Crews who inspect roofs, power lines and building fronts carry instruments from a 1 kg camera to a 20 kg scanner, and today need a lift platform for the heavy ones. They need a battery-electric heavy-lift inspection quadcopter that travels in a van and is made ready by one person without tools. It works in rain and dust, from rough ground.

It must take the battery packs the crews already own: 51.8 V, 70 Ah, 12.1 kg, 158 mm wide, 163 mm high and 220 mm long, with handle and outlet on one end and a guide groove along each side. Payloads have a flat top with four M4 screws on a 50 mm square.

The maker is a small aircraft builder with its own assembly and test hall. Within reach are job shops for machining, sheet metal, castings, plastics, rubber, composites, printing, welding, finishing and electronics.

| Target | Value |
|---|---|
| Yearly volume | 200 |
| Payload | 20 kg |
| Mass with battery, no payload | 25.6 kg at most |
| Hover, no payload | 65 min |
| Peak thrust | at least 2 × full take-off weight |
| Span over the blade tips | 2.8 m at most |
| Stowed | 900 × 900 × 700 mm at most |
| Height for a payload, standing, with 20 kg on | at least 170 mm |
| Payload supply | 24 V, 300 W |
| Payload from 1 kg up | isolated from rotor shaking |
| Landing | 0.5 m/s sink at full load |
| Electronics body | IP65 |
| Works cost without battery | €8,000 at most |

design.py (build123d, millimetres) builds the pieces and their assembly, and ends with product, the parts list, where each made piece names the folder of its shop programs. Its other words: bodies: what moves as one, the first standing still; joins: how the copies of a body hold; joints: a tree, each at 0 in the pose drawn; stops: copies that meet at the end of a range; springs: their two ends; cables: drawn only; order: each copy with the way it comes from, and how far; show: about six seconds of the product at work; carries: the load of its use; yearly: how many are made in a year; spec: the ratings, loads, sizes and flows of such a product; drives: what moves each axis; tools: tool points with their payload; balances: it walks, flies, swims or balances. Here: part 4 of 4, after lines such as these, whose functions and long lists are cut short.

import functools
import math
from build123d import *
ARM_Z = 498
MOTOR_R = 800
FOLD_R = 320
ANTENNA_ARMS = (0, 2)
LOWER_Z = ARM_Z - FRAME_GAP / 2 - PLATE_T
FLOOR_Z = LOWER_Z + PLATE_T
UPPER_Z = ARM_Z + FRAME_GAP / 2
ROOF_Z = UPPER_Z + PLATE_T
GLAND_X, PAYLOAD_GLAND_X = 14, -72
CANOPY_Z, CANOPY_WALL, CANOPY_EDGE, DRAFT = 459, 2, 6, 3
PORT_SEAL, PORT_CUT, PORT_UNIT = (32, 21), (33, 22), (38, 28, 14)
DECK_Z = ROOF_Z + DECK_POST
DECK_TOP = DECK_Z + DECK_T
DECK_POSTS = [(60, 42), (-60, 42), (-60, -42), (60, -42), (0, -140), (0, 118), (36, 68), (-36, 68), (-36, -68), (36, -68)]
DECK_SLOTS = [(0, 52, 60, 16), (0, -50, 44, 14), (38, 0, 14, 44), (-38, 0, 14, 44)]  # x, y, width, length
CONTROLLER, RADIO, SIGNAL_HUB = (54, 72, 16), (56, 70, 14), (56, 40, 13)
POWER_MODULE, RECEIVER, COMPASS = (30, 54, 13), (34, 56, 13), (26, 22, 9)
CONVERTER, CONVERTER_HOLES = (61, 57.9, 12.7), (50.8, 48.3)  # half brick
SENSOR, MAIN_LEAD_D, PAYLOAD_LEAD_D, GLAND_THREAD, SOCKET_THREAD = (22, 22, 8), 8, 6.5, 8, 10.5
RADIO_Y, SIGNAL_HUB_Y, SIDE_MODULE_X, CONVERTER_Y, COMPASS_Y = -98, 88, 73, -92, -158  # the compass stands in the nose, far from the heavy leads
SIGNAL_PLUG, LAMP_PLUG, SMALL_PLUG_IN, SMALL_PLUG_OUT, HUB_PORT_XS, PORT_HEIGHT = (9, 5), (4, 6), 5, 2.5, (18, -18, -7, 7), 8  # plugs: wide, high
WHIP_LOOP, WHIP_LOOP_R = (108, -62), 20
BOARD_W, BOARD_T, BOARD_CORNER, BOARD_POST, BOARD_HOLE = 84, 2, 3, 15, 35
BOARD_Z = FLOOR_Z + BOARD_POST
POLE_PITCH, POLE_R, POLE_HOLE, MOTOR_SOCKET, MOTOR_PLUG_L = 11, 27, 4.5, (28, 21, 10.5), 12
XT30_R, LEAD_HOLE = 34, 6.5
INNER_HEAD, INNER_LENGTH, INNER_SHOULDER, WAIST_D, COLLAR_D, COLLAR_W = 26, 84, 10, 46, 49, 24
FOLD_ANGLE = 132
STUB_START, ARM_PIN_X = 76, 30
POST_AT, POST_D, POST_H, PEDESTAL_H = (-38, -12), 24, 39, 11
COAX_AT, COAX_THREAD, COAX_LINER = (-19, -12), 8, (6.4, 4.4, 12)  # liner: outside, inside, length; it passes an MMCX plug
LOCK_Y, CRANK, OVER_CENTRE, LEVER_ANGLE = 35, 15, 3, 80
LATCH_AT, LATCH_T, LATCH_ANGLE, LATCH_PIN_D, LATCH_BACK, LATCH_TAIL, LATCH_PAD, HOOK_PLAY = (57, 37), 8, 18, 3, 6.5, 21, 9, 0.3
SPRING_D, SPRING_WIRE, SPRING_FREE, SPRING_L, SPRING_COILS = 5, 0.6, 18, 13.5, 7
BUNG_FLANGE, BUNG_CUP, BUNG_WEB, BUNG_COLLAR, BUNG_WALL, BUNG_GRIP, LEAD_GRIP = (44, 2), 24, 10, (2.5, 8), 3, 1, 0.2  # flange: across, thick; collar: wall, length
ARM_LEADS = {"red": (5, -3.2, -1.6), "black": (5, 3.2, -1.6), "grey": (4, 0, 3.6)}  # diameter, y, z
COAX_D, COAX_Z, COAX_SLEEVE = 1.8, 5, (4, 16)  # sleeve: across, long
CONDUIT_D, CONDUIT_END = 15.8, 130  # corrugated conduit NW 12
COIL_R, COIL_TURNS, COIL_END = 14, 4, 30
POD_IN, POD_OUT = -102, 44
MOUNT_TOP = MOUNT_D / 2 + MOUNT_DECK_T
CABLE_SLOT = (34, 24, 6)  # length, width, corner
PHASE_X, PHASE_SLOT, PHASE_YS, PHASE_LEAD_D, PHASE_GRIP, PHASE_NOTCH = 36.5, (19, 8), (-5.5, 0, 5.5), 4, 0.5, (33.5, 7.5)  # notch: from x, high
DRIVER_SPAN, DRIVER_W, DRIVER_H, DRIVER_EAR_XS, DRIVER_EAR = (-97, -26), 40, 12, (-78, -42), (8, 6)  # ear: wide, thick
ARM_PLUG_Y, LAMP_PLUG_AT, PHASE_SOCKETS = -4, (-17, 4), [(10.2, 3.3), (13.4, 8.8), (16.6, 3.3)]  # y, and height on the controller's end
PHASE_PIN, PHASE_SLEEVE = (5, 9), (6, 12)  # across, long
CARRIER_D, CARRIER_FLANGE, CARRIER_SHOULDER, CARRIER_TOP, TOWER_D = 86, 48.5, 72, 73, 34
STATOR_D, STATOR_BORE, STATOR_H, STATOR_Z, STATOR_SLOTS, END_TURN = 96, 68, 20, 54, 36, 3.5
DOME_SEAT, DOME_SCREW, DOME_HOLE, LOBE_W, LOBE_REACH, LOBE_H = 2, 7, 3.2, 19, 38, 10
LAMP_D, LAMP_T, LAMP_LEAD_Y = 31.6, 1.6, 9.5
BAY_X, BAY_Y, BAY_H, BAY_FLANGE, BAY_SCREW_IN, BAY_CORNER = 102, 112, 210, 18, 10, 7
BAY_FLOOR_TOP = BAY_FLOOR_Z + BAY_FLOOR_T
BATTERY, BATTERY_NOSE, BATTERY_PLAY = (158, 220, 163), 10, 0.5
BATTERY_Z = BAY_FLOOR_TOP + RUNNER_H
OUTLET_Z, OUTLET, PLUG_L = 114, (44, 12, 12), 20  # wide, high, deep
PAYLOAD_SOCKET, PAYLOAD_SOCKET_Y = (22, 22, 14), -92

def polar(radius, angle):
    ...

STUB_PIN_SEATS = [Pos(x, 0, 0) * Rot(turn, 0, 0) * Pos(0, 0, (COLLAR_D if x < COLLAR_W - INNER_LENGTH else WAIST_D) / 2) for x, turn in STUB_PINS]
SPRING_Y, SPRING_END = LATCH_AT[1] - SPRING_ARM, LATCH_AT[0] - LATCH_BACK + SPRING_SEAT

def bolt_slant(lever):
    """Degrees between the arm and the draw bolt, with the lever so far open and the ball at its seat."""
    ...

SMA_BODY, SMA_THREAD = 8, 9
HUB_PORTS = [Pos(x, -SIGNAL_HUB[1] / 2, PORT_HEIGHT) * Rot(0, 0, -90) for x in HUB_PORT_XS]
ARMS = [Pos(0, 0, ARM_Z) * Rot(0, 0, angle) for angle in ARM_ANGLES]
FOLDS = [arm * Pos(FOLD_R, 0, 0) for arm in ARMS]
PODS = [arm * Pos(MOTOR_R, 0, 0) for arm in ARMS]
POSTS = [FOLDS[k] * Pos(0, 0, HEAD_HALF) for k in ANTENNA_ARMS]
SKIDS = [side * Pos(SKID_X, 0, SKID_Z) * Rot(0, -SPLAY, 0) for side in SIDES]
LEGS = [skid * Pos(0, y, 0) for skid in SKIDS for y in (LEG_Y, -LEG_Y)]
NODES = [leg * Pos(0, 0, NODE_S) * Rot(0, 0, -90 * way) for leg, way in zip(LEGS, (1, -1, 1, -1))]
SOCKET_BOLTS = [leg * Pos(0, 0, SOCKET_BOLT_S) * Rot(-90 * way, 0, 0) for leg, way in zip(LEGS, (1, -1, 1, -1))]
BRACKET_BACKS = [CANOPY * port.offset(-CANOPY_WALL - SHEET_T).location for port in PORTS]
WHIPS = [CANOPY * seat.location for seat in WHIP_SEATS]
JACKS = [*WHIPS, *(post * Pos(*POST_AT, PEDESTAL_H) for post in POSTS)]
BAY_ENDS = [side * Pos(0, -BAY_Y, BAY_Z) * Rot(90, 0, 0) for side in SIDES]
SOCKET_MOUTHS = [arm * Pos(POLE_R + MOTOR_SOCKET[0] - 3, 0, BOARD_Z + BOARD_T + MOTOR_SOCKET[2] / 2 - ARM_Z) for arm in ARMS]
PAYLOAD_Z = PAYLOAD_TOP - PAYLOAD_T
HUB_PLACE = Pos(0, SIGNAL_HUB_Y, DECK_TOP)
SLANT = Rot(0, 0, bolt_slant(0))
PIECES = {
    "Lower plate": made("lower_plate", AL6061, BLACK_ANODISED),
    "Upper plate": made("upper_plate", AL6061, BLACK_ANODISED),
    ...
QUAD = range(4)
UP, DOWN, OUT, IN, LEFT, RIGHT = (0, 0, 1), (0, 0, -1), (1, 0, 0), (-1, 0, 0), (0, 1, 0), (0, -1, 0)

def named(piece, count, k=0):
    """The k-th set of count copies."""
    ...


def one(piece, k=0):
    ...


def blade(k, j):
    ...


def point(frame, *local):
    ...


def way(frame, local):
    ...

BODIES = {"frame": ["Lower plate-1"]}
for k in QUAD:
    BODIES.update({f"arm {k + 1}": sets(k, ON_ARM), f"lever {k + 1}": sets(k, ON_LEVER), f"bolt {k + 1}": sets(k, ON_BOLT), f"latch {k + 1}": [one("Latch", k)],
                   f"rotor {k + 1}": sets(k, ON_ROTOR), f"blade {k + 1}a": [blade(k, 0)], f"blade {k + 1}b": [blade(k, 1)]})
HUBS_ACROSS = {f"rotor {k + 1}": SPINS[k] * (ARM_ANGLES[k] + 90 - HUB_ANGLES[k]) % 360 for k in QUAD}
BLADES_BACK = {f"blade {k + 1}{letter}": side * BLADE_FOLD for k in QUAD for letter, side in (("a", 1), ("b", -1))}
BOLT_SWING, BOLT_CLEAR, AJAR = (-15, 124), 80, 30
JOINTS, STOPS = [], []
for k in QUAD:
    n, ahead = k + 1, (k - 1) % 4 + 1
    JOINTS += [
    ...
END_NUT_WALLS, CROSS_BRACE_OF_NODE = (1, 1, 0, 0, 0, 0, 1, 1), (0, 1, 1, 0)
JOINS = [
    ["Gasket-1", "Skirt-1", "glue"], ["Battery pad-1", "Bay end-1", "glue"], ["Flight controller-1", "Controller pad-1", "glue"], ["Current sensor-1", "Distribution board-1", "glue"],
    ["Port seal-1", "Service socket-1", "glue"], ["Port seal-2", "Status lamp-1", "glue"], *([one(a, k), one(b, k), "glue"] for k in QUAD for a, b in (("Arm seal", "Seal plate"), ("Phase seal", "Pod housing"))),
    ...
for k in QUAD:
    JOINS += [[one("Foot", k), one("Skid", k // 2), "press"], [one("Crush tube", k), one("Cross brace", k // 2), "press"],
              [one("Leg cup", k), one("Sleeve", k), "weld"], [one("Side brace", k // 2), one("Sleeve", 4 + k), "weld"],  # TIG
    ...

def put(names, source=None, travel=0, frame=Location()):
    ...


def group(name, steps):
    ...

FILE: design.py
def motor_steps(k):
    bearings = [[one("Bearing outer ring", 2 * k + j), one("Bearing inner ring", 2 * k + j)] for j in (0, 1)]
    return [group(f"bell {k + 1}", [put(one("Bell", k)), put(one("Magnet ring", k), DOWN, 10), put(one("Shaft", k), UP, 60), put(one("Shaft spacer", 2 * k + 1), DOWN, 50)]),
            group(f"motor {k + 1}", [put(one("Stator carrier", k)), put(bearings[1], DOWN, 35), put([one("Bearing spacer", k), one("Shaft spacer", 2 * k)], DOWN, 30), put(bearings[0], DOWN, 15),
                                     put(one("Stator key", k), OUT, 25, ARMS[k]), put(one("Stator", k), UP, 50), put(f"@bell {k + 1}", UP, 45), put(one("Shaft washer", k), DOWN, 10),
                                     put(one("Shaft screw", k), DOWN, 20)])]


def pod_steps(k):
    """The mount is clamped on and the speed controller screwed to it; the lamp's lead comes up through the two open slots."""
    arm = ARMS[k]
    return [put(one("Motor mount", k), OUT, 160, arm), put(named("Pinch screw", 4, k), LEFT, 30, arm), put(one("Speed controller", k), UP, 10), put(named("Controller screw", 4, k), DOWN, 15),
            put(f"@lamp {k + 1}", OUT, 20, arm), put(one("Dome screw", k), LEFT, 20, arm), put(one("Buffer", k), RIGHT, 20, arm), put(one("Buffer screw", k), RIGHT, 20, arm),
            put(one("Lamp plug", k), OUT, 10, arm)]


def loom_steps(k):
    """The loom is drawn through the straight arm from its inner mouth, arm plug first, and up through the slots. An antenna's lead, turned down the stub by a finger in the open fold,
    is threaded through the bung while that is still in the hand. The motor's leads are plugged in before the housing is set down on the mount."""
    arm, over_slot = ARMS[k], -DRIVER_SPAN[1] - MOTOR_PLUG_L / 4
    moves = [(12, 0, 0), (over_slot - 12, -ARM_PLUG_Y, 0), (0, 0, -MOUNT_TOP - DRIVER_H / 2), (STUB_START - MOTOR_R - 2 * MOTOR_PLUG_L, 0, 0)]
    return [{"put": [one("Arm plug", k)], "path": [way(arm, move) for move in moves]}, put(f"@bung {k + 1}", IN, 50, arm), put(named("Phase plug", 3, k), OUT, 12, arm),
            put(f"@head {k + 1}", UP, 30), put(named("Housing screw", 2, k), DOWN, 20), put(named("Motor screw", 4, k), DOWN, 30)]


def jack_steps(n, antenna):
    return [put(one("Antenna jack", n), DOWN, 20, JACKS[n]), put(one("Jack nut", n), UP, 10, JACKS[n]), put(antenna, UP, 15, JACKS[n])]


def arm_steps(k):
    arm, n = ARMS[k], k + 1
    outer = [put(one("Outer socket", k)), *(put(one(piece, 2 * k + j), side, 30) for piece in ("Hinge bush", "Friction washer") for j, side in enumerate((UP, DOWN))),
             put(one("Keeper nut", k), LEFT, 10, arm), put(one("Keeper screw", k), LEFT, 15, arm), put(one("Arm tube", k), OUT, 70, arm), put(one("Arm pin screw", k), DOWN, 15), *pod_steps(k)]
    lock = [put(one("Lever", k)), *(put([one("Pivot bush", 2 * k + j), one("Trunnion bush", 2 * k + j)], side, 10) for j, side in enumerate((UP, DOWN))),
            put(one("Latch spring", k), OUT, 60, arm), put(one("Latch", k), OUT, 50, arm), put(one("Latch pin", k), UP, 25), put(one("Trunnion", k), UP, 25),
            put(one("Draw bolt", k), IN, 40, arm * SLANT), put(one("Trunnion screw", k), UP, 15)]
    whole = [put(one("Stub tube", k)), put(one("Inner socket", k), OUT, 85, arm), put(one("Ball seat", k), IN, 10, arm),
             *(put(name, UP, 15, arm * seat) for name, seat in zip([*named("Stub pin screw", 4, k), one("Waist screw", k)], STUB_PIN_SEATS)),
             put(f"@outer arm {n}", OUT, 30, arm), put(f"@hinge pin {n}", UP, 65), put(one("Hinge washer", k), DOWN, 15), put(one("Hinge nut", k), DOWN, 15),
             {"put": [f"@lock {n}"], "path": [way(arm, (-4, 0, 0)), way(arm, (0, 30, 0))]}, put(one("Lever pin", 2 * k), UP, 25), put(one("Lever pin", 2 * k + 1), DOWN, 25),
             put(one("Arm seal", k), IN, 110, arm), put(one("Seal plate", k), IN, 110, arm), put(one("Root block", 2 * k + 1), IN, 75, arm), put(one("Root block", 2 * k), IN, 20, arm),
             put(named("Root dowel", 2, k), DOWN, 15), put(named("Root dowel", 2, 4 + k), UP, 15)]
    aside = [group(f"lamp {n}", [put(one("Light dome", k)), put(one("Lamp board", k), IN, 15, arm)]), group(f"outer arm {n}", outer), group(f"lock {n}", lock),
             group(f"hinge pin {n}", [put(one("Hinge pin", k)), put(one("Hinge key", k), LEFT, 20, arm)]),
             group(f"head {n}", [put(one("Pod housing", k)), put(one("Phase seal", k), UP, 10), put(f"@motor {n}", UP, 30)]),
             group(f"bung {n}", [put(one("Bung", k)), put(one("Coax sleeve" if k in ANTENNA_ARMS else "Blanking pin", k // 2), IN, 35, arm)])]
    if k in ANTENNA_ARMS:
        aside.append(group(f"post {n}", [put(one("Antenna bracket", k // 2)), *jack_steps(2 + k // 2, one("RTK antenna", k // 2))]))
        whole += [put(f"@post {n}", UP, 35), put(named("Bracket screw", 2, k // 2), UP, 15)]
    else:
        whole.append(put(one("Blanking screw", k // 2), UP, 10))
    return [*motor_steps(k), *aside, group(f"whole arm {n}", whole + loom_steps(k))]


def propeller_steps(k):
    washers = named("Blade washer", 4, k)
    return [put(one("Hub plate", 2 * k)), put(named("Hub post", 4, k) + named("Blade bush", 2, k), UP, 15), put(washers[::2], UP, 15), put(named("Drag ring", 2, k), UP, 10),
            put([blade(k, 0), blade(k, 1)], UP, 30),
            put(washers[1::2], UP, 10), put(one("Hub plate", 2 * k + 1), UP, 10), put(named("Blade screw", 2, k), UP, 30), put(named("Blade nut", 2, k), DOWN, 20)]


def bolt_steps(bolt, nut, n, frame, head_side):
    return [put(one(bolt, n), head_side, 40, frame), put(one(nut, n), tuple(-v for v in head_side), 10, frame)]


def skid_steps(side):
    pair, skid = (2 * side, 2 * side + 1), SKIDS[side]
    steps = [put(one("Skid", side))]
    for k, end in zip(pair, (LEFT, RIGHT)):
        steps += [put(f"@tee {k + 1}", end, 200, skid), *bolt_steps("Gear bolt", "Gear nut", k, skid, IN), put(one("Foot", k), end, 70, skid)]
    return [*(group(f"tee {k + 1}", [put(one("Sleeve", k)), put(one("Leg cup", k), UP, 20, skid)]) for k in pair), group(f"skid {side + 1}", steps)]


def bracket_steps(n, unit):
    back = BRACKET_BACKS[n]
    return group(f"bracket {n + 1}", [put(one("Canopy bracket", n)), put(named("Canopy nut", 2, n), DOWN, 10, back), put(unit, DOWN, 10, back), put(one("Port seal", n), UP, 10, back)])


ORDER = [
    *(step for k in QUAD for step in arm_steps(k)),
    *(group(f"propeller {k + 1}", propeller_steps(k)) for k in QUAD),
    *(step for side in (0, 1) for step in skid_steps(side)),
    *(group(f"brace side {side + 1}", [put(one("Side brace", side)), *(put(one("Sleeve", 4 + 2 * side + j), end, 20, SKIDS[side]) for j, end in enumerate((LEFT, RIGHT)))]) for side in (0, 1)),
    group("brace frame", [put("@brace side 1"), put(named("Cross brace", 2), IN, 20, SKIDS[0]), put("@brace side 2", OUT, 20, SKIDS[1]), put(named("Crush tube", 4), UP, 20)]),
    *(group(f"wall {wall + 1}", [put(one("Bay wall", wall)), *(put(one("End nut", n), DOWN, 10, BAY_ENDS[n // 4]) for n, on in enumerate(END_NUT_WALLS) if on == wall)]) for wall in (0, 1)),
    group("payload plate", [put("Payload plate-1"), put(named("Payload nut", 4), UP, 10), put(named("Damper post", 4), UP, 10), put(named("Plate screw", 4), DOWN, 15),
                            put(named("Rebound stop", 4), UP, 50)]),
    group("bay floor", [put("Bay floor-1"), put(named("Floor nut", 8), UP, 10), put(named("Runner", 2), UP, 10), put(named("Runner screw", 6), DOWN, 20),
                        put("Payload socket-1", UP, 15), put("Socket nut-1", DOWN, 10), put(named("Damper", 4), UP, 10),
                        put("@payload plate", DOWN, 30), put(named("Damper washer", 4), UP, 10), put(named("Damper screw", 4), UP, 15)]),
    group("bay end", [put("Bay end-1"), put("Battery pad-1", LEFT, 10)]),
    group("board", [put("Distribution board-1"), put(named("Motor socket", 4), UP, 10), put("Current sensor-1", DOWN, 10)]),
    bracket_steps(0, "Service socket-1"), bracket_steps(1, "Status lamp-1"),
    group("canopy", [put("Canopy-1"), *(step for n in (0, 1) for step in jack_steps(n, one("Whip antenna", n)))]),
    group("upper plate", [put("Upper plate-1"), put(named("Deck standoff", len(DECK_POSTS)), UP, 10), put(named("Deck screw", len(DECK_POSTS)), DOWN, 15)]),
    put("Lower plate-1"), put(named("Hanger nut", 6), UP, 10), put(named("Gland", 3), DOWN, 15), put(named("Gland nut", 3), UP, 10), put("Vent-1", DOWN, 15), put("Vent nut-1", UP, 10),
    put("Skirt-1", DOWN, 20), put("Gasket-1", UP, 10),
    put(named("Frame spacer", 8), UP, 10), put(named("Skirt screw", 8), DOWN, 25),
    *(put(one("Leg socket", k), DOWN, 40, LEGS[k]) for k in QUAD), put(named("Leg socket screw", 16), UP, 15),
    put("Converter-1", UP, 15), put(named("Converter screw", 4), DOWN, 15),
    put(named("Board standoff", 4), UP, 10), put(named("Board screw", 4), DOWN, 15), put("@board", UP, 15), put(named("Board screw", 4, 1), UP, 15),
    *(step for k in QUAD for step in (put(f"@whole arm {k + 1}", UP, 60), put(named("Root bolt", 4, k), DOWN, 25),
                                      {"put": [one("Motor plug", k)], "path": [way(ARMS[k], (9.8, 0, 0)), [0, 0, 40]]})),
    put("@upper plate", UP, 10), put(named("Root bolt", 16, 1), UP, 25),
    put("@bracket 1", RIGHT, 40), put("@bracket 2", LEFT, 40), put(named("Spacer screw", 8), UP, 15),
    put("@wall 1", DOWN, 20), put("@wall 2", DOWN, 20), put(named("Hanger screw", 6), DOWN, 15),
    {"put": ["@bay floor"], "from": [0, 1, 0], "travel": 230}, put(named("Floor screw", 4), DOWN, 15), put("@brace frame", DOWN, 70), put(named("Brace screw", 4), DOWN, 30),
    *(put(one("Leg", k), DOWN, 260, LEGS[k]) for k in QUAD),
    *(step for k in QUAD for step in bolt_steps("Leg bolt", "Leg nut", k, SOCKET_BOLTS[k], UP) + bolt_steps("Gear bolt", "Gear nut", 4 + k, NODES[k], IN)),
    *(put(f"@skid {side + 1}", DOWN, 45, SKIDS[side]) for side in (0, 1)),
    *(step for k in QUAD for step in bolt_steps("Gear bolt", "Gear nut", 8 + k, LEGS[k], IN)),
    put("Deck-1", UP, 10), put(named("Deck screw", len(DECK_POSTS), 1), UP, 10),
    put(["Controller pad-1", "Radio-1", "Signal hub-1", "Power module-1", "RTK receiver-1", "Compass-1"], UP, 10), put("Flight controller-1", UP, 10),
    put(named("Signal plug", 4), RIGHT, 8),
    put("@canopy", UP, 140), *(put(named(piece, 2, n), UP, 15, BRACKET_BACKS[n]) for piece in ("Canopy washer", "Canopy screw") for n in (0, 1)),
    *(step for k in QUAD for step in (put(f"@propeller {k + 1}", UP, 15), put(named("Hub screw", 4, k), UP, 30))),
    put("@bay end", RIGHT, 10), put(named("End screw", 4), RIGHT, 15), put("Battery-1", LEFT, 230), put("Bay door-1", LEFT, 65), put(named("Thumb screw", 4), LEFT, 15),
    put("Battery plug-1", LEFT, 20),
]


def lead(d, colour, places, bodies=None, bend=3.3):
    """A cable along straight runs through places, bent at a little over three diameters' radius at each corner."""
    places, through = [Vector(*p) for p in places], []
    runs = [(b - a).normalized() for a, b in zip(places, places[1:])]
    for place, before, after, body in zip(places, [runs[0], *runs], [*runs, runs[-1]], bodies or ["frame"] * len(places)):
        reach = bend * d * math.tan(math.radians(before.get_angle(after)) / 2)
        for spot, along in [(place - before * reach, before), (place + after * reach, after)] if reach > 0.5 else [(place, after)]:
            through.append([body, [round(v, 2) for v in spot], [round(v, 4) for v in along]])
    return {"d": d, "finish": f"{colour} rubber", "through": through}


def arm_leads(k):
    arm, fold, pod, body = ARMS[k], FOLDS[k], PODS[k], f"arm {k + 1}"
    plug_z, plug_r, web_r = SOCKET_MOUTHS[k].position.Z - ARM_Z, POLE_R + MOTOR_SOCKET[0] - 3 + MOTOR_PLUG_L, STUB_START + BUNG_CUP
    driver_x, driver_z = DRIVER_SPAN[1], MOUNT_TOP + DRIVER_H / 2

    def to_driver(colour, start):
        """Held in the bung, the lead crosses the fold in the conduit, and then lies in a loose coil that pays out the 65 mm that folding takes."""
        (d, y, z), first, count = ARM_LEADS[colour], FOLD_R + CONDUIT_END + 20, 6 * COIL_TURNS
        step, angle, spread = (MOTOR_R - COIL_END - first) / count, math.degrees(math.atan2(z, y)), 1.7 * y
        coil = [point(arm, first + n * step, *polar(COIL_R, angle + 60 * n)) for n in range(1, count)]
        fixed = [*start, point(arm, web_r - 6, y, z), point(fold, -INNER_HEAD, y, z)]
        rise = [(-COIL_END, spread, z), (10, spread, z), (10, ARM_PLUG_Y + spread, driver_z), (driver_x + MOTOR_PLUG_L, ARM_PLUG_Y + spread, driver_z)]
        moving = [point(arm, first, y, z), *coil, *(point(pod, *place) for place in rise)]
        return lead(d, colour, fixed + moving, ["frame"] * len(fixed) + [body] * len(moving))

    def in_pod(d, colour, places):
        return lead(d, colour, [point(pod, *place) for place in places], [body] * len(places))

    leads = [to_driver(colour, [point(arm, r, side * POLE_PITCH / 2, plug_z) for r in (plug_r, plug_r + 8)]) for colour, side in (("red", -1), ("black", 1))]
    leads.append(lead(CONDUIT_D, "black", [point(arm, web_r + BUNG_WEB, 0, 0), point(fold, -INNER_HEAD, 0, 0), point(fold, CONDUIT_END, 0, 0)], ["frame", "frame", body]))
    port_x, slot_y = HUB_PORT_XS[k], DECK_SLOTS[0][1]
    leads.append(to_driver("grey", [point(HUB_PLACE * HUB_PORTS[k], SMALL_PLUG_OUT, 0, 0), (port_x, slot_y, PORT_LEVEL), (port_x, slot_y, ARM_Z + 14), point(arm, 60, 0, 14)]))
    for colour, start_y, (y, z) in zip(("blue", "yellow", "orange"), PHASE_YS, PHASE_SOCKETS):
        leads.append(in_pod(PHASE_LEAD_D, colour, [(PHASE_X + 3, start_y, STATOR_Z - END_TURN), (PHASE_X - 3.5, start_y, MOUNT_TOP + 3.5), (8, y, MOUNT_TOP + z), (driver_x + PHASE_SLEEVE[1], y, MOUNT_TOP + z)]))
    (y, z), drop = (LAMP_PLUG_AT[0], MOUNT_TOP + LAMP_PLUG_AT[1]), (CABLE_SLOT[0] / 2 - 2, -3)
    leads.append(in_pod(2, "white", [(driver_x + SMALL_PLUG_OUT, y, z), (8, y, z), (*drop, z), (*drop, 0), (30, LAMP_LEAD_Y, 0), (POD_OUT - DOME_SEAT - LAMP_T, LAMP_LEAD_Y, 0)]))
    if k in ANTENNA_ARMS:
        post, y, slot_x = POSTS[k // 2], (12, -12)[k // 2], DECK_SLOTS[2][0]
        leads.append(lead(COAX_D, "brown", [point(post, POST_AT[0] + SMA_BODY / 2, COAX_AT[1], 6), point(post, *COAX_AT, 6), point(fold, *COAX_AT, COAX_Z), point(arm, 68, COAX_AT[1], COAX_Z),
                                            (slot_x, y, ARM_Z + 8), (slot_x, y, PORT_LEVEL), (SIDE_MODULE_X - RECEIVER[0] / 2, y, PORT_LEVEL)]))
    return leads


PORT_LEVEL = DECK_TOP + PORT_HEIGHT
BOARD_TOP = BOARD_Z + BOARD_T

PLUG_LEVEL, RUN_LEVEL, SOCKET_LEVEL = BATTERY_Z + OUTLET_Z, BATTERY_Z + BATTERY[2] + MAIN_LEAD_D / 2, BAY_FLOOR_TOP + PAYLOAD_SOCKET[2] / 2
HALF_X, HALF_Y = CONTROLLER[0] / 2, CONTROLLER[1] / 2
MODULE_X = SIDE_MODULE_X - POWER_MODULE[0] / 2
SENSOR_Z = BOARD_Z - SENSOR[2] / 2
PAIR_X, LOOP_Y, RISER_X = MAIN_LEAD_D / 2 + 0.2, BAY_Y + PLUG_L + 28, -90
MAIN_RUN = [(PAIR_X, BAY_Y + PLUG_L, PLUG_LEVEL), (PAIR_X, LOOP_Y, PLUG_LEVEL), (PAIR_X, LOOP_Y, RUN_LEVEL), (PAIR_X, 55, RUN_LEVEL), (GLAND_X, 0, RUN_LEVEL), (GLAND_X, 0, BOARD_Z)]
PAYLOAD_SPLIT = (PAYLOAD_GLAND_X, 0, LOWER_Z + GLAND_THREAD)
PAYLOAD_RUN = [(-PAYLOAD_SOCKET[0] / 2, PAYLOAD_SOCKET_Y, SOCKET_LEVEL), (RISER_X, PAYLOAD_SOCKET_Y, SOCKET_LEVEL), (RISER_X, PAYLOAD_SOCKET_Y, RUN_LEVEL), (PAYLOAD_GLAND_X, 0, RUN_LEVEL), PAYLOAD_SPLIT]


def whip_lead(side, whip):
    """Two loose turns let the canopy be lifted clear and the lead be unplugged."""
    loop = [(side * (WHIP_LOOP[0] + x), WHIP_LOOP[1] + y, DECK_Z - 0.3 * n) for n, (x, y) in enumerate(polar(WHIP_LOOP_R, 270 + 60 * n) for n in range(15))]
    return lead(COAX_D, "brown", [(side * RADIO[0] / 2, RADIO_Y, PORT_LEVEL), (side * 60, RADIO_Y, PORT_LEVEL), *loop, (side * 136, 0, ROOF_Z + 6), point(whip, 0, SMA_BODY / 2, -CANOPY_WALL - 4)])


# Rails, cables and stop:
#   51.8 V (58.8 full), 120 A loaded, 450 A in bursts of 3 s: battery > anti-spark plug > two 6 AWG leads, side by side > glands > distribution board; the Hall sensor is on the plus lead.
#     Each speed controller (36 A at rated thrust, 110 A at most): motor plug > two 10 AWG leads in the arm's loom > arm plug.
#     Each motor (55 A rated, 115 A peak): three flexible leads > bullet plugs in its controller, whose order sets the way it turns; no brake, no encoder.
#   24 V, 15 A: board (15 A ceramic fuse, XT30) > converter > payload socket.
#   Payload signals, in the same jacket as its 24 V: Ethernet (video) > radio; CAN and trigger > flight controller.
#   5 V, 3 A and 12 V, 1.2 A: board (3 A fuse, XT30) > power module > flight controller (5 V) and radio with its fan (12 V).
#     Signal hub, RTK receiver, compass, current sensor, status lamp and service socket take 5 V and data from the flight controller.
#   12 V, 0.1 A: each speed controller > lamp plug > its lamp board.
#   Throttle and telemetry: hub > signal plug > five-core lead in each arm's loom > arm plug. Antennas: coaxial leads with MMCX plugs to the radio and the receiver.
#   Stop: the handset's disarm switch, or loss of throttle, cuts the speed controllers; the battery plug, outside the door, isolates everything with one pull.
CABLES = [
    *(lead(MAIN_LEAD_D, colour, [(side * x, y, z) for x, y, z in MAIN_RUN], bend=3.05) for colour, side in (("red", 1), ("black", -1))),
    *(cable for k in QUAD for cable in arm_leads(k)),
    lead(4, "black", [(0, -XT30_R, BOARD_TOP), (0, -XT30_R, UPPER_Z - 8), (0, CONVERTER_Y + 10, UPPER_Z - 8), (0, CONVERTER_Y + 10, FLOOR_Z + CONVERTER[2])]),
    lead(PAYLOAD_LEAD_D, "black", PAYLOAD_RUN),
    lead(4, "black", [PAYLOAD_SPLIT, (PAYLOAD_GLAND_X, 0, UPPER_Z - 14), (-18, -48, UPPER_Z - 14), (-18, CONVERTER_Y, UPPER_Z - 14), (-18, CONVERTER_Y, FLOOR_Z + CONVERTER[2])]),
    lead(3, "blue", [PAYLOAD_SPLIT, (PAYLOAD_GLAND_X, 0, UPPER_Z - 9), (-17, -50, UPPER_Z - 9), (-17, -50, PORT_LEVEL), (-17, RADIO_Y + RADIO[1] / 2, PORT_LEVEL)]),
    lead(2.5, "white", [PAYLOAD_SPLIT, (PAYLOAD_GLAND_X, 0, UPPER_Z - 9), (-38, -14, UPPER_Z - 9), (-38, -14, PORT_LEVEL), (-HALF_X, -14, PORT_LEVEL)]),
    lead(2.5, "white", [(HALF_X, -28, PORT_LEVEL), (36, -28, PORT_LEVEL), (36, COMPASS_Y, PORT_LEVEL - 4), (COMPASS[0] / 2, COMPASS_Y, PORT_LEVEL - 4)]),
    lead(3.5, "red", [(-XT30_R, 0, BOARD_TOP), (-XT30_R, 0, PORT_LEVEL), (-MODULE_X, 0, PORT_LEVEL)]),
    lead(3, "white", [(-MODULE_X, 18, PORT_LEVEL), (-HALF_X, 18, PORT_LEVEL)]),
    lead(3, "red", [(-SIDE_MODULE_X, -POWER_MODULE[1] / 2, PORT_LEVEL), (-SIDE_MODULE_X, -52, PORT_LEVEL), (-48, -80, PORT_LEVEL), (-RADIO[0] / 2, -80, PORT_LEVEL)]),
    lead(3, "white", [(HALF_X, 0, PORT_LEVEL), (SIDE_MODULE_X - RECEIVER[0] / 2, 0, PORT_LEVEL)]),
    lead(4, "white", [(0, HALF_Y, PORT_LEVEL), (0, SIGNAL_HUB_Y - SIGNAL_HUB[1] / 2, PORT_LEVEL)]),
    lead(4, "white", [(0, -HALF_Y, PORT_LEVEL), (0, RADIO_Y + RADIO[1] / 2, PORT_LEVEL)]),
    lead(2, "white", [(-12, -HALF_Y, PORT_LEVEL), (-12, -50, PORT_LEVEL), (-12, -50, FLOOR_Z + 5), (GLAND_X, -28, SENSOR_Z), (GLAND_X, -SENSOR[1] / 2, SENSOR_Z)]),
    lead(3, "black", [(12, -HALF_Y, PORT_LEVEL), (12, -50, PORT_LEVEL), (12, -50, UPPER_Z - 10), (0, -140, ARM_Z + 2), point(BRACKET_BACKS[0], 0, 0, -PORT_UNIT[2])]),
    lead(2.5, "black", [(22, HALF_Y, PORT_LEVEL), (26, 50, PORT_LEVEL), (26, 50, UPPER_Z - 4), (0, 118, ARM_Z + 2), point(BRACKET_BACKS[1], 0, 0, -PORT_UNIT[2])]),
    *(whip_lead(side, whip) for side, whip in zip((1, -1), WHIPS)),
]


def rotors_after(turns):
    return {name: across + 360 * turns for name, across in HUBS_ACROSS.items()}


def all_four(joint, value):
    return {f"{joint} {k + 1}": value for k in QUAD}


def levers_at(angle):
    """Each bolt's ball stays at its seat."""
    return {**all_four("lever", angle), **all_four("bolt", round(angle - bolt_slant(angle) + bolt_slant(0), 2))}


product = {
    "name": "Heavy-lift folding inspection quadcopter",
    "yearly": 200,
    "pieces": PIECES,
    "bodies": BODIES,
    "joins": JOINS,
    "joints": JOINTS,
    "stops": STOPS,
    "springs": [{"copy": one("Latch spring", k), "from": [f"lever {k + 1}", point(FOLDS[k], SPRING_END - SPRING_L, SPRING_Y, 0)],
                 "to": [f"latch {k + 1}", point(FOLDS[k], SPRING_END, SPRING_Y, 0)]} for k in QUAD],
    # Direct drive, 0.095 N m an ampere: 55 A rated (13 kg of thrust), 115 A peak, 4,200 rpm.
    "drives": [{"joint": f"rotor {k + 1}", "by": [one("Stator", k), one("Magnet ring", k)], "rated": 5.2, "peak": 11, "speed": 25200, "brake": False} for k in QUAD],
    "tools": [{"on": "Payload plate-1", "at": [0, 0, PAYLOAD_Z], "payload_kg": 20}],
    "carries": [{"on": ["Payload plate-1"], "newtons": 196}],
    "balances": True,
    "cables": CABLES,
    "order": ORDER,
    "show": [
        {"light": True, "seconds": 0.2},
        {"move": rotors_after(5), "seconds": 1.6, "steady": True},
        {"move": BLADES_BACK, "seconds": 0.4},
        {"move": all_four("latch", LATCH_ANGLE), "seconds": 0.1},
        *({"move": levers_at(angle), "seconds": 0.15} for angle in (25, LEVER_ANGLE)),
        {"move": all_four("bolt", BOLT_CLEAR), "seconds": 0.1},
        {"move": all_four("fold", FOLD_ANGLE), "seconds": 0.9},
        {"move": all_four("fold", 0), "seconds": 0.9},
        *({"move": levers_at(angle), "seconds": 0.15} for angle in (LEVER_ANGLE, 25, 0)),
        {"move": all_four("latch", 0), "seconds": 0.1},
        {"move": dict.fromkeys(BLADES_BACK, 0), "seconds": 0.4},
        {"move": rotors_after(8), "seconds": 1, "steady": True},
    ],
    "spec": {"grams": 25600, "volts": 51.8, "watts": 2600, "run_hours": 1.08, "ip": 65,
             "loads": [{"on": "Stator carrier-1", "newtons": 270, "way": UP, "at": point(PODS[0], 0, 0, CARRIER_TOP)}]},
}
